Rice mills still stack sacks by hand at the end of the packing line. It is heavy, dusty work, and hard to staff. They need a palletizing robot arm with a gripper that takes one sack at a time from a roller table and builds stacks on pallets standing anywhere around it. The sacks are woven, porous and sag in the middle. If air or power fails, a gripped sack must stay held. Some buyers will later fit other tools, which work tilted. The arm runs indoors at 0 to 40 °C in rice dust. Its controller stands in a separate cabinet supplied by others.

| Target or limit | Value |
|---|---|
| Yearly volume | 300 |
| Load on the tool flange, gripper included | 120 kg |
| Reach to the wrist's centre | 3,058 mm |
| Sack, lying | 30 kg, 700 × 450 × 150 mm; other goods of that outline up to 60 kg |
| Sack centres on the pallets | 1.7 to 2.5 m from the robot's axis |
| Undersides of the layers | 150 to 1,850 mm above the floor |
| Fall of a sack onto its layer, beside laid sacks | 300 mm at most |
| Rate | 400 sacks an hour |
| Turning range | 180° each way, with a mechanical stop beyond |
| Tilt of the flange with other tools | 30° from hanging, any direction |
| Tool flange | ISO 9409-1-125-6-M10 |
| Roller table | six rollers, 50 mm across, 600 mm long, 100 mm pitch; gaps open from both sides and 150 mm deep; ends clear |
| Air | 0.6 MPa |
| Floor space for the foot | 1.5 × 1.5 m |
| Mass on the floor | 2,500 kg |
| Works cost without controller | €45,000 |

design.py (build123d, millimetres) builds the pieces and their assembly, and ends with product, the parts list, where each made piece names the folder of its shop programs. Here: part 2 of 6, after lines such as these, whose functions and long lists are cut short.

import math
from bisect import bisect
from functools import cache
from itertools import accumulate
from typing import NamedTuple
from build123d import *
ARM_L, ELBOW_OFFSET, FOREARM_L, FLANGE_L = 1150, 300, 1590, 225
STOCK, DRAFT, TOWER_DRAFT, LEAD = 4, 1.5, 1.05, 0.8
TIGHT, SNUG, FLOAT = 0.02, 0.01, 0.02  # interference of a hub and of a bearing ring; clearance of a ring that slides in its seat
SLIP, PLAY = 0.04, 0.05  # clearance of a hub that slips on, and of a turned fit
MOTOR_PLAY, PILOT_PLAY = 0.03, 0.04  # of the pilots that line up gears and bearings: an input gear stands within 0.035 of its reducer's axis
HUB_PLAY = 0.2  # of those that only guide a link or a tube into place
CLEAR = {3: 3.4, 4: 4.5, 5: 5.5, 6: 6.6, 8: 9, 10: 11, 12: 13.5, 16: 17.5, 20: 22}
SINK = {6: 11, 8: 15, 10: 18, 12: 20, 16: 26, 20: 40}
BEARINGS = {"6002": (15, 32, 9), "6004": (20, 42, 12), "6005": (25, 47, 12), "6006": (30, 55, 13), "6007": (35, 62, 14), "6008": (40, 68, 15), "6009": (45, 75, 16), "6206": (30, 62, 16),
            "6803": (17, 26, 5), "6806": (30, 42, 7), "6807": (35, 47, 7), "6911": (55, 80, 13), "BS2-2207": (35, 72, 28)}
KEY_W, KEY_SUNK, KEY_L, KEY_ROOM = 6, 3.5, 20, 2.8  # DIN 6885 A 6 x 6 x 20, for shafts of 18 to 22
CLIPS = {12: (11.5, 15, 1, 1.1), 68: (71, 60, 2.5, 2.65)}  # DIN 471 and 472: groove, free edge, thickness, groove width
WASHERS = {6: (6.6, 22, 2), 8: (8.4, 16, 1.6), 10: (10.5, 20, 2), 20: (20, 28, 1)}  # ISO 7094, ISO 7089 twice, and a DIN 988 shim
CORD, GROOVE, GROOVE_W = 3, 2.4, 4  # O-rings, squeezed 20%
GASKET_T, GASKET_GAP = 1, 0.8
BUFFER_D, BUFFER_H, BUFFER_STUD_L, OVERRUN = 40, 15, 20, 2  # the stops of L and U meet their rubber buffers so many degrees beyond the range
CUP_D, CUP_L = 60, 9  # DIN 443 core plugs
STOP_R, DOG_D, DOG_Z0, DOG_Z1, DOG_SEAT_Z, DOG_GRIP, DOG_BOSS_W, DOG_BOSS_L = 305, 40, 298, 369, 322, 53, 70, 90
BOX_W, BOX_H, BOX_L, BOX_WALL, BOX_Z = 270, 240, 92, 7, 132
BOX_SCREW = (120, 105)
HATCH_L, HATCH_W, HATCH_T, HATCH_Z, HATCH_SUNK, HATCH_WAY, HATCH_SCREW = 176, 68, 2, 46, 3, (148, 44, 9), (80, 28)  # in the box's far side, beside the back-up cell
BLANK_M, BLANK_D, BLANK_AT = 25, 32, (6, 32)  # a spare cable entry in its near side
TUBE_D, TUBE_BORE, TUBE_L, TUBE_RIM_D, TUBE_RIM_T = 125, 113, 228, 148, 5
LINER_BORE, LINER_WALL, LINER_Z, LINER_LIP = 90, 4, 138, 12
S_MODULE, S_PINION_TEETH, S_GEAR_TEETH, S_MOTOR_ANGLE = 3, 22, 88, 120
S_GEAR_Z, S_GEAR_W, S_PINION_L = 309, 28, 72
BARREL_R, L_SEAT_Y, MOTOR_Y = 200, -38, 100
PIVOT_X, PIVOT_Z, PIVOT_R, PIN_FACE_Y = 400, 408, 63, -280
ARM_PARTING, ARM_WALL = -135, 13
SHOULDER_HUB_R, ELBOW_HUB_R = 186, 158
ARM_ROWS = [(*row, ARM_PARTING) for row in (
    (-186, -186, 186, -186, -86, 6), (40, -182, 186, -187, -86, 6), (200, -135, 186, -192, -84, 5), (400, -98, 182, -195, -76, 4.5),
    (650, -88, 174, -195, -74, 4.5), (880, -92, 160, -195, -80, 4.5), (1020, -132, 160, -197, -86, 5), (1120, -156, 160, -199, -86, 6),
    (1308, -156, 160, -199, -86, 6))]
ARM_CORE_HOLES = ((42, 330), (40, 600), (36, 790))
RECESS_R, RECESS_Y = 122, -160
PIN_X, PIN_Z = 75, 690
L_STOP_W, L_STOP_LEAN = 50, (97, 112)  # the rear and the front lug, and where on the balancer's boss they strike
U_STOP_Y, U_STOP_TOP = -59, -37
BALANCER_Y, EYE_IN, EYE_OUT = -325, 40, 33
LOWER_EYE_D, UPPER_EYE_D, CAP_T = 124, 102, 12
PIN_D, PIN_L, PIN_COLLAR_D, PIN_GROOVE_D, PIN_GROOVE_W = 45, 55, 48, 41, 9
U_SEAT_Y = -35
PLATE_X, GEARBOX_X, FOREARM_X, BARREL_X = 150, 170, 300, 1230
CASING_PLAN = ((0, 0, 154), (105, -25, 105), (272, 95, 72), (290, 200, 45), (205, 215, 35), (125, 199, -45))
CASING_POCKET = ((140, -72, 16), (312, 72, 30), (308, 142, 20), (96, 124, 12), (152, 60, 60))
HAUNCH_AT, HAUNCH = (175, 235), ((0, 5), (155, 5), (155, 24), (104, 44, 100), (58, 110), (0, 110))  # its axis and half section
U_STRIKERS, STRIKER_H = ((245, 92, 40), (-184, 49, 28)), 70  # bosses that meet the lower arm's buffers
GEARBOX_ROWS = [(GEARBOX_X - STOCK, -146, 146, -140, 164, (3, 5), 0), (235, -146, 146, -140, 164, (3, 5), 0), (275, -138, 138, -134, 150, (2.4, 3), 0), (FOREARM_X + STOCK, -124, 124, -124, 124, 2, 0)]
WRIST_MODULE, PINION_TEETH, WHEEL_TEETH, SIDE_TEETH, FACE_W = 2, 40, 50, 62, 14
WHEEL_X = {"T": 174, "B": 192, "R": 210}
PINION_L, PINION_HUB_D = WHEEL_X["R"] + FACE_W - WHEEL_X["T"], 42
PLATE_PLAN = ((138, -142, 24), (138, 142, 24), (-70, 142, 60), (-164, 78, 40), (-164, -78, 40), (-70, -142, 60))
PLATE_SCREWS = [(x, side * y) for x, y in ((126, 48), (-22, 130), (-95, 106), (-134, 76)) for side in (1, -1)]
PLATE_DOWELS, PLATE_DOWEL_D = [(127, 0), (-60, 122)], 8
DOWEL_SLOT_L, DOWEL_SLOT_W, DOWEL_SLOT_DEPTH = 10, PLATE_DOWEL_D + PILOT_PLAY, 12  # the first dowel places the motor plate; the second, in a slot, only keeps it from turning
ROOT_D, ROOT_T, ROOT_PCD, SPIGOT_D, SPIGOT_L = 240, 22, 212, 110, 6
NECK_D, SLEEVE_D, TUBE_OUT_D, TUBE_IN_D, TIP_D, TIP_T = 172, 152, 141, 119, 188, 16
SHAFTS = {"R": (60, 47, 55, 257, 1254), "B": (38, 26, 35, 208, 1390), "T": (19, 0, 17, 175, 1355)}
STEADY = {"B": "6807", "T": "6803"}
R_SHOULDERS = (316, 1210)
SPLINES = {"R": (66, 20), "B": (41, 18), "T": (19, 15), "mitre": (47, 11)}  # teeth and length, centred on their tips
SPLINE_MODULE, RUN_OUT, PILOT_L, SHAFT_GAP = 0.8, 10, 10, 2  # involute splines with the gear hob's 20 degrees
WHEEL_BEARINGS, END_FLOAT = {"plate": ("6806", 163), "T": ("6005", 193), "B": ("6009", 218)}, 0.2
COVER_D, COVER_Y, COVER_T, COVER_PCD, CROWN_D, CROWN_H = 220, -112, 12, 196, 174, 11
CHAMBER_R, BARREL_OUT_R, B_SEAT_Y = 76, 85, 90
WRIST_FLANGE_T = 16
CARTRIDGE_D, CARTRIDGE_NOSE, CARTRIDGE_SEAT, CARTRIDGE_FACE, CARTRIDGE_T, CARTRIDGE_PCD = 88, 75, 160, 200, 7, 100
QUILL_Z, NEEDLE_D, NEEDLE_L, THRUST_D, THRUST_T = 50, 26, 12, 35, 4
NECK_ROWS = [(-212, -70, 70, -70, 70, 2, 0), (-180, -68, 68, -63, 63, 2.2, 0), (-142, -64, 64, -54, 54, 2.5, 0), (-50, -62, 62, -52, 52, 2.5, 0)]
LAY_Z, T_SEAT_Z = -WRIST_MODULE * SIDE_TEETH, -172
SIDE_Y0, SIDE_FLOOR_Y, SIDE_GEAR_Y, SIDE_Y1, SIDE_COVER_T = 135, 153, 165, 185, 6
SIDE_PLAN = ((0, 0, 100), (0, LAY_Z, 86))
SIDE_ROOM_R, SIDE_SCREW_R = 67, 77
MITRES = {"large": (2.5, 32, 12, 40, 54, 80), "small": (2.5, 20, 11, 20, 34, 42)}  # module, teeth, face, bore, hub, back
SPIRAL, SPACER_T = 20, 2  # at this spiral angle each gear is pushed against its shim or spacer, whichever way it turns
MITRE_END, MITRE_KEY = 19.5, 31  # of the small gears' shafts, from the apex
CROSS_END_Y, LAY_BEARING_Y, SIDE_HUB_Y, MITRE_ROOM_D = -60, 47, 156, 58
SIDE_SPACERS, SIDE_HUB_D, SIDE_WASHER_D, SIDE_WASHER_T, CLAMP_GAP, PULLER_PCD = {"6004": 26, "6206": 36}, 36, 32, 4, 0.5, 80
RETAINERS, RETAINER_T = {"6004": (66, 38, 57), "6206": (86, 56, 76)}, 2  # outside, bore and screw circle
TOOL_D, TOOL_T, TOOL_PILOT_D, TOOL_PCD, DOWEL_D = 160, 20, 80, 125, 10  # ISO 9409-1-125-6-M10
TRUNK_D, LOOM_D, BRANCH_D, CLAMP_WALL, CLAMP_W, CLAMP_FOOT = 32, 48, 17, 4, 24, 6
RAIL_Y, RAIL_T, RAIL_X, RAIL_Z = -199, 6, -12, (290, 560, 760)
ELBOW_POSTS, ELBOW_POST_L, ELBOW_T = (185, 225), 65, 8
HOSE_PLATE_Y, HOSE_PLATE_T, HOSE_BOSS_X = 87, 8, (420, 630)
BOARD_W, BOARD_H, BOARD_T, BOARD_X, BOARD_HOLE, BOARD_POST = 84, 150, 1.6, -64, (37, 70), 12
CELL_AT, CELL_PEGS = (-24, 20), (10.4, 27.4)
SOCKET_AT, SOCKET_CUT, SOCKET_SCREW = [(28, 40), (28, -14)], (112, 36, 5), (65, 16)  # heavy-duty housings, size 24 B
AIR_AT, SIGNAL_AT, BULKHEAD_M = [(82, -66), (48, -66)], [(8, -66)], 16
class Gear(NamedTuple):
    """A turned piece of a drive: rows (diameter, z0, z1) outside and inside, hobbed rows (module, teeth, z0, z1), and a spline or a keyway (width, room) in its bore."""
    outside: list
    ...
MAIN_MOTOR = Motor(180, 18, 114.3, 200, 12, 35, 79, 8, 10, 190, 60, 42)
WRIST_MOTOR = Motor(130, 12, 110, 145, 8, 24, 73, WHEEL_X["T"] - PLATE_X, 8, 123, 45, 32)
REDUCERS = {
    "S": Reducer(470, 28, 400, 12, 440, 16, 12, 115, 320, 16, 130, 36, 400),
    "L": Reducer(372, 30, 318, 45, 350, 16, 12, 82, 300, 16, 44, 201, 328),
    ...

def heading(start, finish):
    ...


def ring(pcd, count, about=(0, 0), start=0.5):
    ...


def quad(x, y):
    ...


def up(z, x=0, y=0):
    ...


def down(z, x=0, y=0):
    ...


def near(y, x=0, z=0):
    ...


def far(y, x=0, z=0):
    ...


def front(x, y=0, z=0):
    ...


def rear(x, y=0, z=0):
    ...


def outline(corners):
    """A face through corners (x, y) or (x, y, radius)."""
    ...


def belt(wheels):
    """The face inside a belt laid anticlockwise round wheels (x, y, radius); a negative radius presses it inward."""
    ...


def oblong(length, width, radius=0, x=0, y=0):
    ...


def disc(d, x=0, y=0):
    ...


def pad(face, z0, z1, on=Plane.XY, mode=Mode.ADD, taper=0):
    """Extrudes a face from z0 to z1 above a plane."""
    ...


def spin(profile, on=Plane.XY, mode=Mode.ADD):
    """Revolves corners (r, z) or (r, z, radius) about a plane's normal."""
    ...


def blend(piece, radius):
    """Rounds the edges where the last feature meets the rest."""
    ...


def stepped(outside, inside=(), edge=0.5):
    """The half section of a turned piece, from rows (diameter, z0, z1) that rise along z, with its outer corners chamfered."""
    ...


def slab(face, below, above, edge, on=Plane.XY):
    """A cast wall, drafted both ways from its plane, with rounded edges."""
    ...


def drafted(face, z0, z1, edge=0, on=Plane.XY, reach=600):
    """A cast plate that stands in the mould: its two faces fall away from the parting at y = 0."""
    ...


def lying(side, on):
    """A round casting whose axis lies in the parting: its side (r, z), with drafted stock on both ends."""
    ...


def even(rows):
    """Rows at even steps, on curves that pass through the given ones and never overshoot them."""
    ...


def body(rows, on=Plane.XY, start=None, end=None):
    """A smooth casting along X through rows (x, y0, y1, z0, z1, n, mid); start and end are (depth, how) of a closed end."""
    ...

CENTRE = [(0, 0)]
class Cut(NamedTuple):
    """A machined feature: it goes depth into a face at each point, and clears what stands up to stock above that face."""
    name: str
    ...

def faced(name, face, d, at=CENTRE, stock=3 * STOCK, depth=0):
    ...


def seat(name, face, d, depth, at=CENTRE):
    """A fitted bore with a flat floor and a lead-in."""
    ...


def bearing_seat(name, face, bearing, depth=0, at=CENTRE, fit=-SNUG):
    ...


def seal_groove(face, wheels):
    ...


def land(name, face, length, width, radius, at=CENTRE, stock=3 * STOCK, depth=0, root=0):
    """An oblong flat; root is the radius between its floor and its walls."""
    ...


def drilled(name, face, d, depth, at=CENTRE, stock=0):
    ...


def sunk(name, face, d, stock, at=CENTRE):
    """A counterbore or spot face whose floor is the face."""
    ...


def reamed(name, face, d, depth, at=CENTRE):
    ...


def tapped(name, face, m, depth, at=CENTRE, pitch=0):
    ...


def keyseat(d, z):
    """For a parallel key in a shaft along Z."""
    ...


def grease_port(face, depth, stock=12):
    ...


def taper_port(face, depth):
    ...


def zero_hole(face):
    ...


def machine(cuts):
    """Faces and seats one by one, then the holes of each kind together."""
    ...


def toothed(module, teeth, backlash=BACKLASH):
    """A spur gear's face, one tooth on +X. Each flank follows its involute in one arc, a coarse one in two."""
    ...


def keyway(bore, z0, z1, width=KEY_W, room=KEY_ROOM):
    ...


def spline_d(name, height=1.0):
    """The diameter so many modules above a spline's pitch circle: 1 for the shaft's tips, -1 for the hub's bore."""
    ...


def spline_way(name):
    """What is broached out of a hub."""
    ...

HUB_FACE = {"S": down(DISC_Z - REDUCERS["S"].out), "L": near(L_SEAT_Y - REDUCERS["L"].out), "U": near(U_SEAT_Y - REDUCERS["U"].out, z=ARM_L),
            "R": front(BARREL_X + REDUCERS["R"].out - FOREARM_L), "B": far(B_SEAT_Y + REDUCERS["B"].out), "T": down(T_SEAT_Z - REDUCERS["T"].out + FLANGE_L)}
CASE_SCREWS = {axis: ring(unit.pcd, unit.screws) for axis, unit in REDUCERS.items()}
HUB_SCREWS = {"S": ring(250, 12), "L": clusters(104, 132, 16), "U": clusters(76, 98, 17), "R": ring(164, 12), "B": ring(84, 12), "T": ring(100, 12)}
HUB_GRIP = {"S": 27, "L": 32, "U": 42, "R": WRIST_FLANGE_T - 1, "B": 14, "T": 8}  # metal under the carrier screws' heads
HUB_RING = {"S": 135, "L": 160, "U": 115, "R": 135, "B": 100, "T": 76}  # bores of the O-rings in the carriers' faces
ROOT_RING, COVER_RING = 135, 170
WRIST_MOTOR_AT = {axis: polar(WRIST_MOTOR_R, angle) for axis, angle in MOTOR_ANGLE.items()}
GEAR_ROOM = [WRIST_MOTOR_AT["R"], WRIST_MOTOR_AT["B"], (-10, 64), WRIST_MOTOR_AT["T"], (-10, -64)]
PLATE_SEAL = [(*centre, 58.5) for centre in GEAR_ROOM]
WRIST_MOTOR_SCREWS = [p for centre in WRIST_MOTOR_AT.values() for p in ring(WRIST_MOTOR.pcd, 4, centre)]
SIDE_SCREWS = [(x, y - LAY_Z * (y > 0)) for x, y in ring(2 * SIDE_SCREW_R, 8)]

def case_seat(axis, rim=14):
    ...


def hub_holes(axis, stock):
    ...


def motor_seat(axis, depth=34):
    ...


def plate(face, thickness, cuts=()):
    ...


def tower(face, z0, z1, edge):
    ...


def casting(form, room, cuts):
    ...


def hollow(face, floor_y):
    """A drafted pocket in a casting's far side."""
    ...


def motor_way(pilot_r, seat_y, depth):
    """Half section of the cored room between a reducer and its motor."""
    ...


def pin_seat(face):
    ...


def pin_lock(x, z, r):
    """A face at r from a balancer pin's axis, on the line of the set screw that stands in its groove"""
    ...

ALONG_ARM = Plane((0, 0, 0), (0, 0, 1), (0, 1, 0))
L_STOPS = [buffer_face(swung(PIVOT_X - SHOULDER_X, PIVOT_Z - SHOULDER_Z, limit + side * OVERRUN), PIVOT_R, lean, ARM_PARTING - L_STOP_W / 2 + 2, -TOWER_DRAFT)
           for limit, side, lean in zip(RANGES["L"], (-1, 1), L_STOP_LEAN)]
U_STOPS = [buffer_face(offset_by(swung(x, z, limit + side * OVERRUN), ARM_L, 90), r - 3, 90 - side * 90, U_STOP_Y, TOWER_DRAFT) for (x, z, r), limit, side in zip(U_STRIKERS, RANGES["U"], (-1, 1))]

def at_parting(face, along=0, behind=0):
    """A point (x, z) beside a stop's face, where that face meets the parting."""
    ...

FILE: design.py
@cache
def lower_arm_form():
    with BuildPart() as form:
        add(body(ARM_ROWS, ALONG_ARM, (SHOULDER_HUB_R, "hub"), (ELBOW_HUB_R, "hub")))
        spin([(0, 160), (84, 160), (66, 198, 30), (40, 222, 30), (36, STOCK - PIN_FACE_Y), (0, STOCK - PIN_FACE_Y)], near(0, PIN_X, PIN_Z))
        blend(form, 10)
        spin([(0, -RECESS_Y), (RECESS_R, -RECESS_Y, 10), (RECESS_R + 14, 50 - RECESS_Y), (0, 50 - RECESS_Y)], near(0, z=ARM_L), Mode.SUBTRACT)
        blend(form, 10)
        for axis, z in (("L", 0), ("U", ARM_L)):
            cup, well = REDUCERS[axis].body_d / 2 - 1, HUB_RING[axis] / 2 - 8
            spin([(0, -14), (well - 10, -14, 8), (well, STOCK), (cup - 1, STOCK, 3), (cup, 45), (0, 45)], far(HUB_FACE[axis].origin.Y, z=z), Mode.SUBTRACT)
        for z in RAIL_Z:
            pad(disc(38), 170, 3 - RAIL_Y, near(0, RAIL_X, z), taper=6)
        for face, side in zip(L_STOPS, (1, -1)):
            lug = outline([(*at_parting(face, side * along, behind), 6) for along, behind in ((-50, 0), (27, 0), (27, 12), (-35, 80))][::-side])
            add(near(ARM_PARTING) * tower(lug, 0, L_STOP_W, 4))
        (x1, z0), (x0, z1) = map(at_parting, U_STOPS)
        add(far(ARM_PARTING) * tower(oblong(x1 - x0, z1 - z0 + BUFFER_D + 14, 6, (x0 + x1) / 2, -(z0 + z1) / 2), 0, U_STOP_TOP - ARM_PARTING, 2))
        add(slab(disc(36, 148, 918), 50, 20, 8, near(ARM_PARTING)))
    return form.part


@cache
def lower_arm_room():
    """Hollow from hub to hub, with three core holes on the inner side"""
    rows = [(x, y0 + ARM_WALL + 2, y1 - ARM_WALL - 2, z0 + ARM_WALL, z1 - ARM_WALL - 3, n, mid) for x, y0, y1, z0, z1, n, mid in even(ARM_ROWS) if 110 < x < 1070]
    with BuildPart() as room:
        add(body(rows, ALONG_ARM))
        for z, r in ((0, SHOULDER_HUB_R - 6), (ARM_L, ELBOW_HUB_R - 12)):
            pad(disc(2 * r, 0, z), 0, -PIN_FACE_Y, near(0), Mode.SUBTRACT)
        for x, z in ARM_CORE_HOLES:
            pad(disc(CUP_D - 2 * STOCK), 0, 75, far(ARM_PARTING, x, z))
    return room.part


ARM_CUPS = [far(-83, x, z) for x, z in ARM_CORE_HOLES]
RAIL_SCREWS = [(RAIL_X, z) for z in RAIL_Z]
ARM_PORTS = [near(-182), near(RECESS_Y + 2, z=ARM_L)]


def hub_cup(axis, z):
    unit, y = REDUCERS[axis], HUB_FACE[axis].origin.Y
    return [faced("reducer cup", far(y + 5, z=z), unit.body_d + 6, stock=36), seat("carrier pilot", far(y + 5, z=z), unit.hub_d, 5)]


LOWER_ARM_CUTS = [
    *hub_cup("L", 0), *hub_cup("U", ARM_L), *(cut for face in ARM_CUPS for cut in (faced("core plug face", face, CUP_D + 14), seat("core plug", face, CUP_D, CUP_L))),
    *hub_holes("L", 40), *hub_holes("U", 10), *pin_seat(near(PIN_FACE_Y, PIN_X, PIN_Z)), *grease_port(ARM_PORTS[0], 64), *grease_port(ARM_PORTS[1], 52),
    faced("rail bosses", near(RAIL_Y), 40, RAIL_SCREWS), tapped("rail screws", near(RAIL_Y), 8, 12, RAIL_SCREWS), tapped("pin lock", pin_lock(PIN_X, PIN_Z, 41), 8, 23),
    *(tapped("buffer", face, 8, BUFFER_STUD_L + 3) for face in L_STOPS + U_STOPS), zero_hole(front(SHOULDER_HUB_R + 0.5, ARM_PARTING)), zero_hole(up(ARM_L + ELBOW_HUB_R, y=ARM_PARTING))]


def make_lower_arm():
    return casting(lower_arm_form(), lower_arm_room(), LOWER_ARM_CUTS)


# ---- Casing
FORE_AXIS = front(0, z=ELBOW_OFFSET)
GEARBOX_AXIS = Plane(FORE_AXIS.origin, (0, 0, 1), (1, 0, 0))


def striker(x, z, r):
    with BuildPart() as boss:
        spin([(0, 0), (r, 0), (r - 3.5, STRIKER_H, 4), (0, STRIKER_H)], near(0, x, z))
    return boss.part


def haunch():
    """The concave blend that leads the gear box's overhanging wall down into the web"""
    with BuildPart() as cone:
        spin(HAUNCH, near(0, *HAUNCH_AT))
        add(drafted(disc(500), GEARBOX_X - 12, FOREARM_X + 7, on=GEARBOX_AXIS), mode=Mode.INTERSECT)
        fillet([e for e in cone.edges(Select.NEW) if e.center().X < GEARBOX_X and e.center().Y < -20], 4)
    return cone.part


@cache
def casing_form():
    with BuildPart() as form:
        add(body([(GEARBOX_X - 12, *GEARBOX_ROWS[0][1:]), *GEARBOX_ROWS[1:-1], (FOREARM_X + 12, *GEARBOX_ROWS[-1][1:])], far(0, z=ELBOW_OFFSET)))
        add(drafted(disc(500), GEARBOX_X - 7, FOREARM_X + 7, on=GEARBOX_AXIS), mode=Mode.INTERSECT)
        add(slab(belt(CASING_PLAN), 92, 32, 26, near(0)))
        blend(form, 4)
        spin([(0, -MOTOR_Y - STOCK), (122, -MOTOR_Y - STOCK), (126, 0), (151, 0), (149, STOCK - U_SEAT_Y), (0, STOCK - U_SEAT_Y)], near(0))
        blend(form, 10)
        add(striker(*U_STRIKERS[0]))
        blend(form, 10)
        add(slab(oblong(80, 70, 10, 250, ELBOW_OFFSET + 150), 60, 60, 6, near(0)))  # equipment pad
        add(hollow(outline(CASING_POCKET), 2), mode=Mode.SUBTRACT)
        blend(form, 10)
        x, z, r = U_STRIKERS[1]
        add([slab(belt([(x, z, r + 8), (x / 2, z / 2, 54)]), 30, 30, 6, near(0)), striker(x, z, r)])
        add(slab(disc(26, 312, 32), 70, 12, 6, near(0)))  # underside lug
        add(haunch())
    return form.part


@cache
def casing_room():
    """The room of the wrist's three gear pairs, and the elbow's gear room"""
    with BuildPart() as room:
        pad(belt([(*centre, 49) for centre in GEAR_ROOM]), GEARBOX_X - 25, FOREARM_X - 38, FORE_AXIS)
        fillet(room.edges().group_by(Axis.X)[-1], 18)
        pad(disc(SPIGOT_D - 2 * STOCK), GEARBOX_X, FOREARM_X + 25, FORE_AXIS)
        spin(motor_way(REDUCERS["U"].pilot_d / 2, U_SEAT_Y, REDUCERS["U"].pilot_l), near(0))
    return room.part


CASING_PORTS = [near(-136, 225, ELBOW_OFFSET - 60), far(160, 205, ELBOW_OFFSET), far(MOTOR_Y - 1, z=-104)]
EQUIPMENT_PAD, EQUIPMENT_SCREWS = up(ELBOW_OFFSET + 180, 250), quad(22, 42)
CASING_SIDE, CASING_BLANKS = near(-138, z=ELBOW_OFFSET), [(198, -66), (236, 46)]  # screws blank these holes for a user's clamps
CASING_CUTS = [
    *case_seat("U", 4), *grease_port(CASING_PORTS[0], 34), sunk("clamp hole faces", CASING_SIDE, SINK[8], 10, CASING_BLANKS), tapped("clamp holes", CASING_SIDE, 8, 15, CASING_BLANKS),
    *motor_seat("U"), *grease_port(CASING_PORTS[1], 26), *grease_port(CASING_PORTS[2], 68),
    land("motor plate face", rear(GEARBOX_X, 0, ELBOW_OFFSET + 17), 360, 320, 32, stock=34), tapped("motor plate screws", rear(GEARBOX_X, z=ELBOW_OFFSET), 8, 18, PLATE_SCREWS),
    reamed("motor plate dowels", rear(GEARBOX_X, z=ELBOW_OFFSET), PLATE_DOWEL_D, 11, PLATE_DOWELS),
    faced("forearm face", FORE_AXIS.offset(FOREARM_X), 262, stock=55), seat("forearm spigot", FORE_AXIS.offset(FOREARM_X), SPIGOT_D, 40), seal_groove(FORE_AXIS.offset(FOREARM_X), [(0, 0, (ROOT_RING + CORD) / 2)]),
    tapped("forearm screws", FORE_AXIS.offset(FOREARM_X), 10, 22, ring(ROOT_PCD, 12)), land("equipment pad", EQUIPMENT_PAD, 110, 150, 12, stock=7),
    tapped("equipment screws", EQUIPMENT_PAD, 10, 20, EQUIPMENT_SCREWS), zero_hole(up(CASING_PLAN[0][2] + 0.5))]


def make_casing():
    return casting(casing_form(), casing_room(), CASING_CUTS)


PLATE_T, HUB_ROOM_D = GEARBOX_X - PLATE_X, 39
INNER_SCREWS = [p for p in WRIST_MOTOR_SCREWS if math.hypot(*p) < HUB_ROOM_D / 2]  # tapped through, into the dry room behind the sealed bearing; the others end short of the O-ring groove
MOTOR_PLATE_CUTS = [
    seat("motor pilots", down(0), WRIST_MOTOR.pilot_d, PLATE_T + 0.5, list(WRIST_MOTOR_AT.values())),
    tapped("motor screws", down(0), 8, 13, [p for p in WRIST_MOTOR_SCREWS if p not in INNER_SCREWS]), tapped("motor screws", down(0), 8, 15, INNER_SCREWS),
    sunk("screw heads", down(9), SINK[8], 9, PLATE_SCREWS), drilled("screws", down(9), CLEAR[8], PLATE_T - 8.5, PLATE_SCREWS),
    tapped("bracket posts", Plane.YZ.offset(PLATE_PLAN[0][0]), 8, 14, [(ELBOW_OFFSET - z, PLATE_T / 2) for z in ELBOW_POSTS]), reamed("dowel", down(0), PLATE_DOWEL_D, PLATE_T + 2, PLATE_DOWELS[:1]),
    seal_groove(up(PLATE_T), PLATE_SEAL), faced("hub room", up(PLATE_T), HUB_ROOM_D, stock=0, depth=8.5), bearing_seat("sliding ring", up(PLATE_T), "6806", BEARINGS["6806"][2] + END_FLOAT, fit=FLOAT),
    land("dowel slot", up(PLATE_T), DOWEL_SLOT_L, DOWEL_SLOT_W, DOWEL_SLOT_W / 2, [(x, -y) for x, y in PLATE_DOWELS[1:]], stock=0, depth=DOWEL_SLOT_DEPTH)]


def motor_plate_face():
    return outline(PLATE_PLAN) - [disc(WRIST_MOTOR.pilot_d - STOCK, *centre) for centre in WRIST_MOTOR_AT.values()]


def make_motor_plate():
    return plate(motor_plate_face(), PLATE_T, MOTOR_PLATE_CUTS)


# ---- Forearm, along Z from the elbow axis
@cache
def forearm_form():
    z0, z1 = FOREARM_X, BARREL_X
    with BuildPart() as form:
        add(lying([(ROOT_D / 2, z0 - SPIGOT_L), (ROOT_D / 2, z0 + ROOT_T + 1, 2), (NECK_D / 2, z0 + ROOT_T + 4, 8), (SLEEVE_D / 2, z0 + 110, 200), (SLEEVE_D / 2, z0 + 215, 40),
                   (TUBE_OUT_D / 2, z0 + 240, 40), (TUBE_OUT_D / 2, z1 - TIP_T - 4, 4), (TIP_D / 2, z1 - TIP_T - 1, 2), (TIP_D / 2, z1)], Plane.XY.rotated((0, 0, 90))))
        for z in HOSE_BOSS_X:
            pad(disc(44), 50, HOSE_PLATE_Y + 3, rear(0, z=z), taper=8)
            blend(form, 10)
    return form.part


@cache
def forearm_room():
    neck = BEARINGS["6911"][1] / 2 - STOCK
    with BuildPart() as room:
        spin([(0, FOREARM_X - 30), (neck, FOREARM_X - 30), (neck, FOREARM_X + 26, 4), (TUBE_IN_D / 2 + 8, FOREARM_X + 34, 10), (TUBE_IN_D / 2, FOREARM_X + 240, 100),
              (TUBE_IN_D / 2, BARREL_X - 45, 10), (neck, BARREL_X - 30, 4), (neck, BARREL_X + 30), (0, BARREL_X + 30)])
    return room.part


R_OUTLET, FOREARM_VENT = far(TIP_D / 2, z=BARREL_X - (TIP_T - 1) / 2), front(SLEEVE_D / 2 - 1, z=490)
FOREARM_CUTS = [
    faced("reducer face", up(BARREL_X), TIP_D + 10), seat("reducer pilot", up(BARREL_X), REDUCERS["R"].pilot_d, 6), bearing_seat("sliding ring", up(BARREL_X - 6), "6911", BARREL_X - 4 - R_SHOULDERS[1], fit=FLOAT),
    faced("spigot end", down(FOREARM_X - SPIGOT_L), SPIGOT_D + 10), Cut("root face and spigot", "boss", down(FOREARM_X), (SPIGOT_D - PILOT_PLAY, ROOT_D + 10), 0, CENTRE, 2 * SPIGOT_L),
    bearing_seat("rear bearing", down(FOREARM_X - SPIGOT_L), "6911", R_SHOULDERS[0] - FOREARM_X + SPIGOT_L, fit=-2 * SNUG), drilled("root screws", down(FOREARM_X), CLEAR[10], ROOT_T + 4, ring(ROOT_PCD, 12)),
    drilled("reducer screws", up(BARREL_X), CLEAR[8], TIP_T + 4, CASE_SCREWS["R"]), *taper_port(R_OUTLET, (TIP_D - BEARINGS["6911"][1]) / 2 + 1), *grease_port(FOREARM_VENT, 16, 4), zero_hole(near(-TIP_D / 2, z=R_OUTLET.origin.Z)),
    *(cut for z in HOSE_BOSS_X for cut in (faced("hose plate boss", rear(-HOSE_PLATE_Y, z=z), 44), tapped("hose plate screw", rear(-HOSE_PLATE_Y, z=z), 10, 14.5))),
    Cut("root screw land", "back", down(FOREARM_X + ROOT_T - 1), (ROOT_PCD - 22, ROOT_D + 10), 6), Cut("reducer screw land", "back", up(BARREL_X - TIP_T + 1), (REDUCERS["R"].pcd - 17, TIP_D + 10), 6)]


def make_forearm():
    return casting(forearm_form(), forearm_room(), FOREARM_CUTS)


# ---- Wrist
WRIST_X = HUB_FACE["R"].origin.X


@cache
def wrist_base_form():
    with BuildPart() as form:
        add(lying([(BARREL_OUT_R, -B_SEAT_Y), (BARREL_OUT_R, 66, 25), (COVER_D / 2, 94, 6), (COVER_D / 2, -COVER_Y)], near(0)))
        add(body(NECK_ROWS))
        blend(form, 4)
        r, x = REDUCERS["R"].hub_d / 2, WRIST_X + WRIST_FLANGE_T
        add(lying([(r, WRIST_X), (r, x + 1, 2), (72, x + 3, 4), (60, x + 16)], Plane.YZ))
    return form.part


@cache
def wrist_base_room():
    with BuildPart() as room:
        spin([(0, -B_SEAT_Y - 25), (61, -B_SEAT_Y - 25), (61, -66, 4), (CHAMBER_R, -56, 8), (CHAMBER_R, 25 - COVER_Y), (0, 25 - COVER_Y)], near(0))
        r = CARTRIDGE_D / 2
        spin([(0, 50), (r + 1, 50), (r + 1, CARTRIDGE_SEAT - 6), (r - STOCK, CARTRIDGE_SEAT), (r - STOCK, CARTRIDGE_FACE + STOCK), (51, CARTRIDGE_FACE + STOCK, 3), (51, 25 - WRIST_X), (0, 25 - WRIST_X)], rear(0))
    return room.part


COVER_PILOT_D = 2 * CHAMBER_R + 6
R_INLET, B_OUTLET = far(REDUCERS["R"].hub_d / 2, WRIST_X + HUB_GRIP["R"] / 2), up(BARREL_OUT_R, y=20)
CARTRIDGE_SCREWS = ring(CARTRIDGE_PCD, 4)
WRIST_BASE_CUTS = [
    *case_seat("B"), faced("cover face", near(COVER_Y), COVER_D + 10), seat("cover pilot", near(COVER_Y), COVER_PILOT_D, 7), tapped("cover screws", near(COVER_Y), 6, 12, ring(COVER_PCD, 8)),
    seal_groove(near(COVER_Y), [(0, 0, (COVER_RING + CORD) / 2)]),
    faced("carrier face", rear(WRIST_X), REDUCERS["R"].hub_d + 10), seat("carrier pilot", rear(WRIST_X), SPIGOT_D, -WRIST_X - CARTRIDGE_FACE), drilled("carrier screws", rear(WRIST_X), CLEAR[8], WRIST_FLANGE_T + 4, HUB_SCREWS["R"]),
    seat("cartridge", rear(-CARTRIDGE_FACE), CARTRIDGE_D, CARTRIDGE_FACE - CARTRIDGE_SEAT + 6), tapped("cartridge screws", rear(-CARTRIDGE_FACE), 5, 11, CARTRIDGE_SCREWS),
    *taper_port(R_INLET, 42), *taper_port(B_OUTLET, 14), zero_hole(up(R_INLET.origin.Y, R_INLET.origin.X)), zero_hole(up(BARREL_OUT_R, y=B_SEAT_Y - 20)),
    Cut("carrier screw land", "back", rear(WRIST_X + HUB_GRIP["R"]), (149, REDUCERS["R"].hub_d + 10), 6)]


def make_wrist_base():
    return casting(wrist_base_form(), wrist_base_room(), WRIST_BASE_CUTS)


@cache
def bend_housing_form():
    r = REDUCERS["T"].flange_d / 2
    with BuildPart() as form:
        add(lying([(r, T_SEAT_Z), (r, -151, 12), (70, -139, 20), (42, -117, 20), (26, -96)], Plane.XY.rotated((0, 0, 90))))
        pad(belt([(0, LAY_Z, 36), (-46, -146, 18), (0, -149, 18), (46, -146, 18)]), -SIDE_Y0 - 10, -5, near(0))
        add(drafted(Rot(0, 0, -90) * belt(SIDE_PLAN), SIDE_Y0, SIDE_Y1 + 5, 3, Plane((0, 0, 0), (0, 0, 1), (0, 1, 0))))
    return form.part


@cache
def bend_housing_room():
    with BuildPart() as room:
        pad(belt([(0, 0, SIDE_ROOM_R), (0, LAY_Z, SIDE_ROOM_R)]), -SIDE_Y1 - 25, -SIDE_FLOOR_Y - 2, near(0))
        fillet(room.edges().group_by(Axis.Y)[0], 4)
        spin([(0, T_SEAT_Z - 25), (58, T_SEAT_Z - 25), (58, T_SEAT_Z + 13, 4), (20, T_SEAT_Z + 13), (20, LAY_Z + 10), (0, LAY_Z + 10)])
        r = MITRE_ROOM_D / 2
        spin([(0, 12), (r, 12, 6), (r, LAY_BEARING_Y - 6, 3), (r - 5, LAY_BEARING_Y - 2), (r - 5, SIDE_Y1), (0, SIDE_Y1)], far(0, z=LAY_Z))
    return room.part


SIDE_FLOOR, LAY_FLOOR = far(SIDE_FLOOR_Y), far(SIDE_FLOOR_Y, z=LAY_Z)
LAY_SHOULDER_Y = SIDE_FLOOR_Y - BEARINGS["6206"][2]
RETAINER_AT = [(0, 0), (0, -LAY_Z)]
RETAINER_SCREWS = [p for centre, (_, _, pcd) in zip(RETAINER_AT, RETAINERS.values()) for p in ring(pcd, 4, centre, 0)]
BEND_PORT, T_OUTLET = near(-50, z=-134), up(SIDE_PLAN[0][2], y=SIDE_GEAR_Y)
# Grease goes in at the mitres, through the T reducer's room, along this way past the sealed bearings to the side gears, and out above them
GREASE_WAY_D, GREASE_WAY_X, GREASE_WAY_Z, GREASE_WELL_D, GREASE_WELL_AT = 12, 45, -145, 20, (40, 28)
BEND_HOUSING_CUTS = [
    land("cover face", far(SIDE_Y1, z=LAY_Z / 2), 290, 410, 45), tapped("cover screws", far(SIDE_Y1), 6, 12, SIDE_SCREWS), *hub_holes("B", 4),
    *(faced("bearing face", SIDE_FLOOR, d + 4, [at], stock=3) for at, (d, _, _) in zip(RETAINER_AT, RETAINERS.values())), bearing_seat("cross shaft ring", SIDE_FLOOR, "6004", fit=FLOAT), sunk("cross shaft way", far(SIDE_Y0 - 1), 34, 8),
    bearing_seat("lay shaft ring", LAY_FLOOR, "6206", fit=FLOAT), bearing_seat("sliding ring", LAY_FLOOR.offset(-BEARINGS["6206"][2]), "6006", LAY_SHOULDER_Y - LAY_BEARING_Y + 7, fit=FLOAT),
    drilled("grease way to the side gears", far(SIDE_FLOOR_Y, GREASE_WAY_X, GREASE_WAY_Z), GREASE_WAY_D, SIDE_FLOOR_Y - GREASE_WELL_AT[1], stock=STOCK),
    tapped("retainer screws", SIDE_FLOOR, 4, 8, RETAINER_SCREWS), *taper_port(T_OUTLET, 36), zero_hole(front(SIDE_PLAN[0][2], SIDE_FLOOR_Y)), zero_hole(front(REDUCERS["T"].flange_d / 2, z=T_SEAT_Z + 10)),
    Cut("carrier pilot", "seat", near(SIDE_Y0), REDUCERS["B"].hub_d, HUB_FACE["B"].origin.Y - SIDE_Y0, stock=1), *grease_port(BEND_PORT, 32, 26),
    *case_seat("T", 4), faced("grease room", down(T_SEAT_Z + 22), 90, stock=6), faced("mitre gear room", down(LAY_Z - 12), MITRE_ROOM_D + 1, stock=24),
    sunk("grease well", down(GREASE_WAY_Z + 4, *GREASE_WELL_AT), GREASE_WELL_D, 14)]


def make_bend_housing():
    return casting(bend_housing_form(), bend_housing_room(), BEND_HOUSING_CUTS)


# ---- Connector box
BOX_BACK, BOARD_FACE = up(BOX_L), down(BOX_L - BOX_WALL - BOARD_POST, BOARD_X)
SOCKET_SCREWS = [(x + u, y + v) for x, y in SOCKET_AT for u, v in quad(*SOCKET_SCREW)]
REGULATOR_FOOT = [(110, 25), (110, -60)]
HATCH_FACE, HATCH_SCREWS = rear(HATCH_SUNK - BOX_W / 2, z=HATCH_Z), quad(*HATCH_SCREW) + [(0, side * HATCH_SCREW[1]) for side in (1, -1)]
BLANK_FACE = front(BOX_W / 2 - 2.5, *BLANK_AT)


@cache
def connector_box_form():
    return tower(oblong(BOX_W, BOX_H, 14), -3, BOX_L + 3, 4)


def box_mouth():
    return oblong(BOX_W - 2 * BOX_WALL - HATCH_SUNK, BOX_H - 2 * BOX_WALL, x=HATCH_SUNK / 2) - [oblong(40, 40, 9, x * 1.09, y * 1.1) for x, y in quad(*BOX_SCREW)]


@cache
def connector_box_room():
    with BuildPart() as room:
        pad(box_mouth(), -12, BOX_L - BOX_WALL)
        fillet(room.edges().group_by(Axis.Z)[-1], 3)
        for x, y in quad(*BOARD_HOLE):
            pad(disc(12, x, y), 2, -20, BOARD_FACE, Mode.SUBTRACT)
    return room.part


CONNECTOR_BOX_CUTS = [
    land("socket", BOX_BACK, BOX_W + 90, BOX_H + 90, 45), land("socket windows", BOX_BACK, *SOCKET_CUT, SOCKET_AT, 0, BOX_WALL + 1), tapped("socket screws", BOX_BACK, 4, BOX_WALL + 2, SOCKET_SCREWS),
    tapped("bulkheads", BOX_BACK, BULKHEAD_M, BOX_WALL + 4, AIR_AT + SIGNAL_AT, 1.5), tapped("bracket screws", BOX_BACK, 6, BOX_WALL + 3, REGULATOR_FOOT),
    land("rim", down(GASKET_GAP), BOX_W + 90, BOX_H + 90, 45), faced("board posts", BOARD_FACE, 15, quad(*BOARD_HOLE), stock=3), tapped("board screws", BOARD_FACE, 3, 8, quad(*BOARD_HOLE)),
    drilled("box screws", BOX_BACK, CLEAR[8], BOX_L + 1, quad(*BOX_SCREW)),
    land("hatch face", HATCH_FACE, HATCH_L + 8, HATCH_W + 8, 12), land("hatch way", HATCH_FACE, *HATCH_WAY, stock=0, depth=BOX_WALL + 1), tapped("hatch screws", HATCH_FACE, 4, BOX_WALL + 2, HATCH_SCREWS),
    faced("spare entry face", BLANK_FACE, BLANK_D + 6), tapped("spare entry", BLANK_FACE, BLANK_M, BOX_WALL + 2, pitch=1.5)]


def make_connector_box():
    return casting(connector_box_form(), connector_box_room(), CONNECTOR_BOX_CUTS)


def box_gasket_face():
    return pierced(oblong(BOX_W, BOX_H, 14) - box_mouth(), 8, quad(*BOX_SCREW))


def make_box_gasket():
    return plate(box_gasket_face(), GASKET_T)


def hatch_face():
    return pierced(oblong(HATCH_L, HATCH_W, 8), 4, HATCH_SCREWS)


def hatch_gasket_face():
    return hatch_face() - oblong(*HATCH_WAY)


def make_hatch():
    return plate(hatch_face(), HATCH_T)


def make_hatch_gasket():
    return plate(hatch_gasket_face(), GASKET_T)


def make_encoder_board():
    return plate(oblong(BOARD_W, BOARD_H) - [disc(3.2, *p) for p in (*quad(*BOARD_HOLE), *((CELL_AT[0], CELL_AT[1] + peg) for peg in CELL_PEGS))], BOARD_T)


# ---- Turned pieces
def turned(profile, cuts=(), grooves=()):
    with BuildPart() as piece:
        spin(profile)
        for d, z0, z1 in grooves:
            pad(disc(2 * d) - disc(d), z0, z1, mode=Mode.SUBTRACT)
        machine(cuts)
    return piece.part


EYE_BORE, EYE_D, EYE_W = BEARINGS["BS2-2207"]
PIN_COLLAR_L = PIN_FACE_Y - BALANCER_Y - EYE_W / 2
CAP_SCREWS = ring(87, 4)
CABLE_TUBE = stepped([(TUBE_RIM_D - HUB_PLAY, 0, TUBE_RIM_T), (TUBE_D, TUBE_RIM_T, TUBE_L)], [(TUBE_BORE, 0, TUBE_L)], 1)
LINER_TOP = HUB_FACE["S"].origin.Z - TUBE_RIM_T + TUBE_L + LINER_LIP
LINER_L, LINER_STEP = LINER_TOP - LINER_Z, LINER_TOP - HUB_FACE["S"].origin.Z

TUBE_LINER = stepped([(TUBE_D, 0, LINER_LIP), (TUBE_BORE + 4 * TIGHT, LINER_LIP, LINER_STEP), (TUBE_BORE - 4, LINER_STEP, LINER_L)],
                     [(TUBE_BORE - 2 * LINER_WALL, 0, LINER_STEP), (LINER_BORE, LINER_STEP, LINER_L)], 3)
BALANCER_PIN = stepped([(PIN_D + 2 * TIGHT, -PIN_L, 0), (PIN_COLLAR_D + 2, 0, PIN_COLLAR_L - 3), (43, PIN_COLLAR_L - 3, PIN_COLLAR_L), (EYE_BORE + SNUG, PIN_COLLAR_L, PIN_COLLAR_L + EYE_W - 0.5)], edge=1)
BALANCER_PIN_CUTS = [tapped("end screw", up(PIN_COLLAR_L + EYE_W - 0.5), 10, 22)]
PIN_GROOVES = [(PIN_GROOVE_D, -(PIN_L + PIN_GROOVE_W) / 2, -(PIN_L - PIN_GROOVE_W) / 2)]
PIN_WASHER = stepped([(43, 0, 6)], [(CLEAR[10], 0, 6)])
LOWER_CAP, UPPER_CAP = (stepped([(EYE_D - 2 * PLAY, EYE_W / 2 - EYE_OUT, 0), (d - 2, 0, CAP_T)], edge=1.5) for d in (LOWER_EYE_D - 4, UPPER_EYE_D + 2))
CAP_CUTS = [faced("recess", down(EYE_W / 2 - EYE_OUT), 62, stock=0, depth=18), sunk("screw heads", up(CAP_T - 6.5), SINK[6], 6.5, CAP_SCREWS), drilled("screws", up(CAP_T - 6.5), CLEAR[6], 6, CAP_SCREWS)]
COVER_BOSS_Z = COVER_Y - CROSS_END_Y - BEARINGS["6002"][2]
COVER_PORT = up(COVER_T + CROWN_H - 1, 28, -58)
*COVER_RIM, _, COVER_FOOT = stepped([(44, COVER_BOSS_Z, -6), (COVER_PILOT_D - PLAY, -6, 0), (COVER_D, 0, COVER_T)], edge=2)
WRIST_COVER = [*COVER_RIM, (CROWN_D / 2, COVER_T), (CROWN_D / 2 - CROWN_H, COVER_T + CROWN_H), (0, COVER_T + CROWN_H), COVER_FOOT]
WRIST_COVER_CUTS = [bearing_seat("sliding ring", down(COVER_BOSS_Z), "6002", BEARINGS["6002"][2] + END_FLOAT, fit=FLOAT), sunk("shaft end room", down(COVER_Y - CROSS_END_Y + 2), 26, 2),
                    sunk("screw heads", up(COVER_T - 4), SINK[6], 4, ring(COVER_PCD, 8)), drilled("screws", up(COVER_T - 4), CLEAR[6], COVER_T - 3, ring(COVER_PCD, 8)), *grease_port(COVER_PORT, 30)]
DOWEL_AT = [(TOOL_PCD / 2, 0)]
TOOL_FLANGE = stepped([(TOOL_D, 0, TOOL_T)], [(TOOL_PILOT_D, 0, 8), (40, 8, HUB_FACE["T"].origin.Z), (REDUCERS["T"].hub_d, HUB_FACE["T"].origin.Z, TOOL_T)], LEAD)
TOOL_FLANGE_CUTS = [tapped("tool screws", down(0), 10, 14, ring(TOOL_PCD, 6)), reamed("dowel", down(0), DOWEL_D, 11, DOWEL_AT), *hub_holes("T", 9), zero_hole(front(TOOL_D / 2, z=TOOL_T / 2))]
STOP_DOG = stepped([(DOG_D - PLAY, DOG_Z0, DOG_Z1)], [(SINK[12], DOG_Z0, DOG_Z1 - DOG_GRIP), (CLEAR[12], DOG_Z1 - DOG_GRIP, DOG_Z1)], 1)
END_WASHER_T = 5
END_WASHERS = {motor: stepped([(motor.shaft_d + 9, 0, END_WASHER_T)], [(CLEAR[motor.screw], 0, END_WASHER_T)]) for motor in (MAIN_MOTOR, WRIST_MOTOR)}
SIDE_BORE, SIDE_END_Y = 18, SIDE_GEAR_Y + FACE_W
SHAFT_EDGE = 0.4
SHIM_Z, SPACER_Z = MITRES["small"][5], MITRES["large"][5]
SMALL_SEAT, SIDE_END = (MITRES["small"][3] + TIGHT, MITRE_END, SHIM_Z + WASHERS[20][2]), (SIDE_BORE - FLOAT, SIDE_HUB_Y - CLAMP_GAP, SIDE_END_Y - CLAMP_GAP)
CROSS_SHAFT = [(15 + SNUG, CROSS_END_Y, CROSS_END_Y + 9), (18, CROSS_END_Y + 9, MITRE_END), SMALL_SEAT, (26, SMALL_SEAT[2], SIDE_FLOOR_Y - 12), (20 + SNUG, SIDE_FLOOR_Y - 12, SIDE_END[1]), SIDE_END]
LAY_SHAFT = [SMALL_SEAT, (30 + SNUG, SMALL_SEAT[2], LAY_BEARING_Y + 13), (36, LAY_BEARING_Y + 13, LAY_SHOULDER_Y), (30 + SNUG, LAY_SHOULDER_Y, SIDE_END[1]), SIDE_END]
SHAFT_KEYSEATS = [keyseat(MITRES["small"][3], MITRE_KEY), keyseat(SIDE_BORE, (SIDE_HUB_Y + SIDE_END_Y) / 2)]
SIDE_SHAFT_CUTS = [*SHAFT_KEYSEATS, tapped("end screw", up(SIDE_END[2]), 6, 14)]
NECK_BEARING_Z = SPACER_Z + SPACER_T
NECK_SHOULDER_Z = NECK_BEARING_Z + BEARINGS["6008"][2]
CARTRIDGE = stepped([(80, CARTRIDGE_NOSE, CARTRIDGE_SEAT), (CARTRIDGE_D - PLAY, CARTRIDGE_SEAT, CARTRIDGE_FACE), (SPIGOT_D - 1, CARTRIDGE_FACE, CARTRIDGE_FACE + CARTRIDGE_T)],
                    [(BEARINGS["6008"][1] - SNUG, CARTRIDGE_NOSE, NECK_SHOULDER_Z), (BEARINGS["6007"][1] + FLOAT, NECK_SHOULDER_Z, CARTRIDGE_FACE + CARTRIDGE_T)])
CARTRIDGE_GROOVES = [(CLIPS[68][0], NECK_BEARING_Z - CLIPS[68][3], NECK_BEARING_Z)]
CARTRIDGE_CUTS = [drilled("screws", up(CARTRIDGE_FACE + CARTRIDGE_T), CLEAR[5], CARTRIDGE_T + 1, CARTRIDGE_SCREWS)]
MITRE_SPACER = stepped([(48, 0, SPACER_T)], [(MITRES["large"][3] + 0.2, 0, SPACER_T)], 0.3)  # faced to suit: it sets the backlash
SIDE_SPACER = {bearing: stepped([(d, SIDE_FLOOR_Y, SIDE_HUB_Y)], [(BEARINGS[bearing][0] + 0.2, SIDE_FLOOR_Y, SIDE_HUB_Y)], 0.3) for bearing, d in SIDE_SPACERS.items()}


def make_stop_dog():
    return turned(STOP_DOG)


def make_end_washer(motor):
    return turned(END_WASHERS[motor])


def make_cartridge():
    with BuildPart() as piece:
        spin(CARTRIDGE)
        for d, z0, z1 in CARTRIDGE_GROOVES:
            pad(disc(d), z0, z1, mode=Mode.SUBTRACT)
        machine(CARTRIDGE_CUTS)
    return piece.part


def make_mitre_spacer():
    return turned(MITRE_SPACER)


def make_side_spacer(bearing):
    return turned(SIDE_SPACER[bearing])


def make_tube_liner():
    """Keeps the trunk off the steel tube and the casting"""
    return turned(TUBE_LINER)


def make_cable_tube():
    return turned(CABLE_TUBE)


def make_balancer_pin():
    return turned(BALANCER_PIN, BALANCER_PIN_CUTS, PIN_GROOVES)


def make_pin_washer():
    return turned(PIN_WASHER)


def make_lower_cap():
    return turned(LOWER_CAP, CAP_CUTS)


def make_upper_cap():
    return turned(UPPER_CAP, CAP_CUTS)


def make_wrist_cover():
    return turned(WRIST_COVER, WRIST_COVER_CUTS)


def make_tool_flange():
    return turned(TOOL_FLANGE, TOOL_FLANGE_CUTS)


def make_cross_shaft():
    return turned(stepped(CROSS_SHAFT, edge=SHAFT_EDGE), SIDE_SHAFT_CUTS)


def make_lay_shaft():
    return turned(stepped(LAY_SHAFT, edge=SHAFT_EDGE), SIDE_SHAFT_CUTS)


# ---- Gears, splined shafts and couplings
def chain(start, *steps):
    """Rows from steps (diameter, where it ends)."""
    return [(d, z0, z1) for z0, (d, z1) in zip((start, *(z for _, z in steps)), steps)]


def keyed_gear(module, teeth, start, width, hub_d, length, bore, key, cuts=()):
    rows = chain(0, (hub_d, start), (module * (teeth + 2), start + width), (hub_d, length))
    return Gear([row for row in rows if row[2] > row[1]], [(bore, 0, length)], [(module, teeth, start, start + width)], key=key, cuts=cuts)


def wheel(axis, outside, inside):
    return Gear(outside, inside, [(WRIST_MODULE, WHEEL_TEETH, WHEEL_X[axis], WHEEL_X[axis] + FACE_W)], axis)


def splined(start, steps, finish, first, last, inside=(), cuts=()):
    """A shaft whose ends have the splines named, each with a groove in which the hob runs out; its last step is a diameter alone."""
    *steps, d = steps
    hobbed, grooves = [], []
    for name, z, inward in ((first, start, 1), (last, finish, -1)):
        if name:
            root = z + inward * SPLINES[name][1]
            neck = root + inward * RUN_OUT
            steps = [(spline_d(name), neck), *steps] if inward > 0 else [*steps, (d, neck), (spline_d(name), finish)]
            hobbed.append((SPLINE_MODULE, SPLINES[name][0], *sorted((z, root))))
            grooves.append((spline_d(name, -1.4), *sorted((root, neck))))
    return Gear(chain(start, *steps), inside, hobbed, grooves=grooves, cuts=cuts)


PLUG_IN = {axis: SPLINES[axis][1] + RUN_OUT + PILOT_L for axis in "BT"}  # how far a shaft enters its coupling
SHAFT_END_L = {axis: PLUG_IN[axis] + BEARINGS[STEADY[axis]][2] + 1 for axis in "BT"}
SHAFT_L = {axis: (SHAFTS[axis][4] - SHAFTS[axis][3] - SHAFT_GAP) / 2 for axis in "BT"}
TAIL_Z = {axis: FOREARM_L - SHAFTS[axis][4] - SHAFT_GAP for axis in "BT"}  # the rear ends of quill and spindle
TAIL_BEARING_Z = {axis: TAIL_Z[axis] - PLUG_IN[axis] - BEARINGS[name][2] for axis, name in (("B", "6007"), ("T", "6803"))}
WHEEL_D, END_SCREW_Z = WRIST_MODULE * (WHEEL_TEETH + 2), WHEEL_X["T"]
(PLATE_RING_Z, _), T_RING_Z, B_RING_Z = ((z, z + BEARINGS[name][2]) for name, z in WHEEL_BEARINGS.values())
HUB_END = {"R": R_SHOULDERS[0] - BEARINGS["6911"][2], **{axis: SHAFTS[axis][3] + SHAFT_END_L[axis] for axis in "BT"}}


def hub_bore(axis):
    """A wheel's spline, and the pilot by which it is pressed on its shaft."""
    return (spline_d(axis, -1), SHAFTS[axis][3] + SPLINES[axis][1]), (SHAFTS[axis][2] - SNUG, HUB_END[axis])


def shaft_length(axis, cuts=()):
    (d, bore, seat_d, *_), length = SHAFTS[axis], SHAFT_L[axis]
    return splined(0, [(seat_d + SNUG, SHAFT_END_L[axis]), (d, length - SHAFT_END_L[axis]), seat_d + SNUG], length, axis, axis, [(bore + FLOAT, 0, length)] * bool(bore), cuts)


def coupling(axis, *outside):
    """Pressed on the shaft before it; the shaft behind slips in."""
    length, plain = 2 * PLUG_IN[axis] + SHAFT_GAP, RUN_OUT + PILOT_L
    return Gear(chain(0, *outside[:-1], (outside[-1], length)), chain(0, (SHAFTS[axis][2] - SNUG, plain), (spline_d(axis, -1), length - plain), (SHAFTS[axis][2] + SLIP, length)), spline=axis)


GEARS = {
    "S pinion": keyed_gear(S_MODULE, S_PINION_TEETH, S_PINION_L - S_GEAR_W - 6, S_GEAR_W + 6, 54, S_PINION_L, MAIN_MOTOR.shaft_d, (MAIN_MOTOR.key_w, 3.3)),
    **{f"{name} pinion": keyed_gear(WRIST_MODULE, PINION_TEETH, WHEEL_X[axis] - WHEEL_X["T"], FACE_W, PINION_HUB_D, PINION_L, WRIST_MOTOR.shaft_d, (WRIST_MOTOR.key_w, 3.3)) for name, axis in (("end", "T"), ("middle", "B"))},
    "side gear": keyed_gear(WRIST_MODULE, SIDE_TEETH, SIDE_GEAR_Y - SIDE_HUB_Y, FACE_W, SIDE_HUB_D, SIDE_END_Y - SIDE_HUB_Y, SIDE_BORE, (KEY_W, KEY_ROOM),
                            [tapped("puller holes", up(SIDE_END_Y - SIDE_HUB_Y), 8, FACE_W + 3, ring(PULLER_PCD, 2))]),
    "T wheel": wheel("T", chain(PLATE_RING_Z, (30 + SNUG, GEARBOX_X), (33, WHEEL_X["T"]), (WHEEL_D, WHEEL_X["T"] + FACE_W), (31, T_RING_Z[0]), (25 + SNUG, T_RING_Z[1]), (24, HUB_END["T"])),
                     chain(PLATE_RING_Z, (23, END_SCREW_Z), *hub_bore("T"))),
    "B wheel": wheel("B", chain(WHEEL_X["B"], (WHEEL_D, WHEEL_X["B"] + FACE_W), (68, B_RING_Z[0] - 3), (53, B_RING_Z[0]), (45 + SNUG, B_RING_Z[1]), (44, HUB_END["B"])),
                     chain(WHEEL_X["B"], (47 + FLOAT, T_RING_Z[1]), (42, SHAFTS["B"][3]), *hub_bore("B"))),
    "R wheel": wheel("R", chain(WHEEL_X["R"], (WHEEL_D, WHEEL_X["R"] + FACE_W), (88, B_RING_Z[1] + 12), (68, HUB_END["R"] - 2), (62, HUB_END["R"])),
                     chain(WHEEL_X["R"], (75 + FLOAT, B_RING_Z[1]), (68, B_RING_Z[1] + 4), (56, SHAFTS["R"][3]), *hub_bore("R"))),
    "R shaft": splined(SHAFTS["R"][3], [(55 + SNUG, R_SHOULDERS[0]), (SHAFTS["R"][0], R_SHOULDERS[1]), 55 + SNUG], SHAFTS["R"][4], "R", "R", [(SHAFTS["R"][1] + FLOAT, *SHAFTS["R"][3:])]),
    "B shaft": shaft_length("B"), "T shaft": shaft_length("T", [tapped("end screw", down(0), 6, 12)]),
    "B coupling": coupling("B", 42), "T coupling": coupling("T", (19.5, 1), 23),
    "B quill": splined(QUILL_Z, [(40 + SNUG, NECK_SHOULDER_Z), (46, TAIL_BEARING_Z["B"] - 4), (42, TAIL_BEARING_Z["B"]), 35 + SNUG], TAIL_Z["B"], "mitre", "B",
                       chain(QUILL_Z, (NEEDLE_D - TIGHT, QUILL_Z + NEEDLE_L), (24, TAIL_BEARING_Z["T"] - END_FLOAT / 2), (26 + FLOAT, TAIL_Z["B"]))),
    # The needles run on its journal, which is case-hardened to 60 HRC and ground to h6.
    "T spindle": splined(MITRE_END, [SMALL_SEAT[::2], (THRUST_D - 1, QUILL_Z - THRUST_T), (20 - SNUG, QUILL_Z + NEEDLE_L + 2), (19, TAIL_BEARING_Z["T"]), 17 + SNUG], TAIL_Z["T"], "", "T", cuts=SHAFT_KEYSEATS[:1])}


@cache
def make_gear(name):
    gear = GEARS[name]
    tips = [round(module * (teeth + 2), 1) for module, teeth, *_ in gear.hobbed]
    with BuildPart() as piece:
        spin(stepped([(d - SNUG * (d in tips), z0, z1) for d, z0, z1 in gear.outside], gear.inside, SHAFT_EDGE))
        for d, z0, z1 in gear.grooves:
            pad(disc(2 * d) - disc(d), z0, z1, mode=Mode.SUBTRACT)
        for d, (module, teeth, z0, z1) in zip(tips, gear.hobbed):
            pad(disc(2 * d) - toothed(module, teeth), z0, z1, mode=Mode.SUBTRACT)
        if gear.spline:
            pad(spline_way(gear.spline), gear.inside[0][1], gear.inside[-1][2], mode=Mode.SUBTRACT)
        if gear.key:
            keyway(*gear.inside[0], *gear.key)
        machine(gear.cuts)
    return piece.part


# ---- Sheet pieces
class Flap(NamedTuple):
    """On a sheet's edge from start to finish, with the sheet on its left: bent up at an inner radius of one thickness, its ends raked back."""
    start: tuple
    finish: tuple
    height: float
    rake: float
    angle: float

    @property
    def length(self):
        return math.dist(self.start, self.finish)

    @property
    def place(self):
        return Pos(*self.start) * Rot(0, 0, heading(self.start, self.finish))

    @property
    def face(self):
        return outline([(0, 0), (self.rake, -self.height, 8), (self.length - self.rake, -self.height, 8), (self.length, 0)])


def fold(flap, thickness, on=Plane.XY):
    edge = Plane(on.location * flap.place)
    line = Axis(edge.offset(2 * thickness).origin, -edge.x_dir)
    revolve(edge.location * (Plane.XZ * oblong(flap.length, thickness, x=flap.length / 2, y=thickness / 2)), line, flap.angle)
    add(Solid.extrude(edge * flap.face, edge.z_dir * thickness).rotate(line, flap.angle))


class Angle(NamedTuple):
    """An angle bracket, bent along X at an inner radius of one thickness: the foot lies on XY, the wall stands on XZ."""
    thickness: float
    span: tuple
    foot: Face
    wall: Face
    flaps: tuple = ()


def legs(sheet):
    flat = oblong(2000, 1000, y=500 + 2 * sheet.thickness)
    return (sheet.foot & flat).faces()[0], (sheet.wall & flat).faces()[0]


def bracket(sheet, cuts=()):
    t, (foot, wall) = sheet.thickness, legs(sheet)
    with BuildPart() as piece:
        pad(foot, 0, t)
        pad(wall, -t, 0, Plane.XZ)
        pad(((disc(4 * t, 2 * t, 2 * t) - disc(2 * t, 2 * t, 2 * t)) & oblong(4 * t, 4 * t)).faces()[0], *sheet.span, Plane.YZ)
        for flap in sheet.flaps:
            fold(flap, t, Plane.XZ.offset(-t))
        machine(cuts)
    return piece.part


def pierced(face, m, at):
    return face - [disc(CLEAR[m], *p) for p in at]


class Clamp(NamedTuple):
    """A saddle clamp on a face: the bundle runs along the face's Y."""
    d: float
    face: Plane

    @property
    def screws(self):
        return [(side * (self.d / 2 + CLAMP_WALL + 9), 0) for side in (1, -1)]

    def holes(self, thickness):
        return tapped("clamp screws", self.face, 6, thickness + 3, self.screws)


def clamp(d, face, x, y, turn=0):
    return Clamp(d, Plane(face.location * Pos(x, y) * Rot(0, 0, turn)))


GUARD_Y, GUIDE_Y, SHEET_T = -262, -76, 6
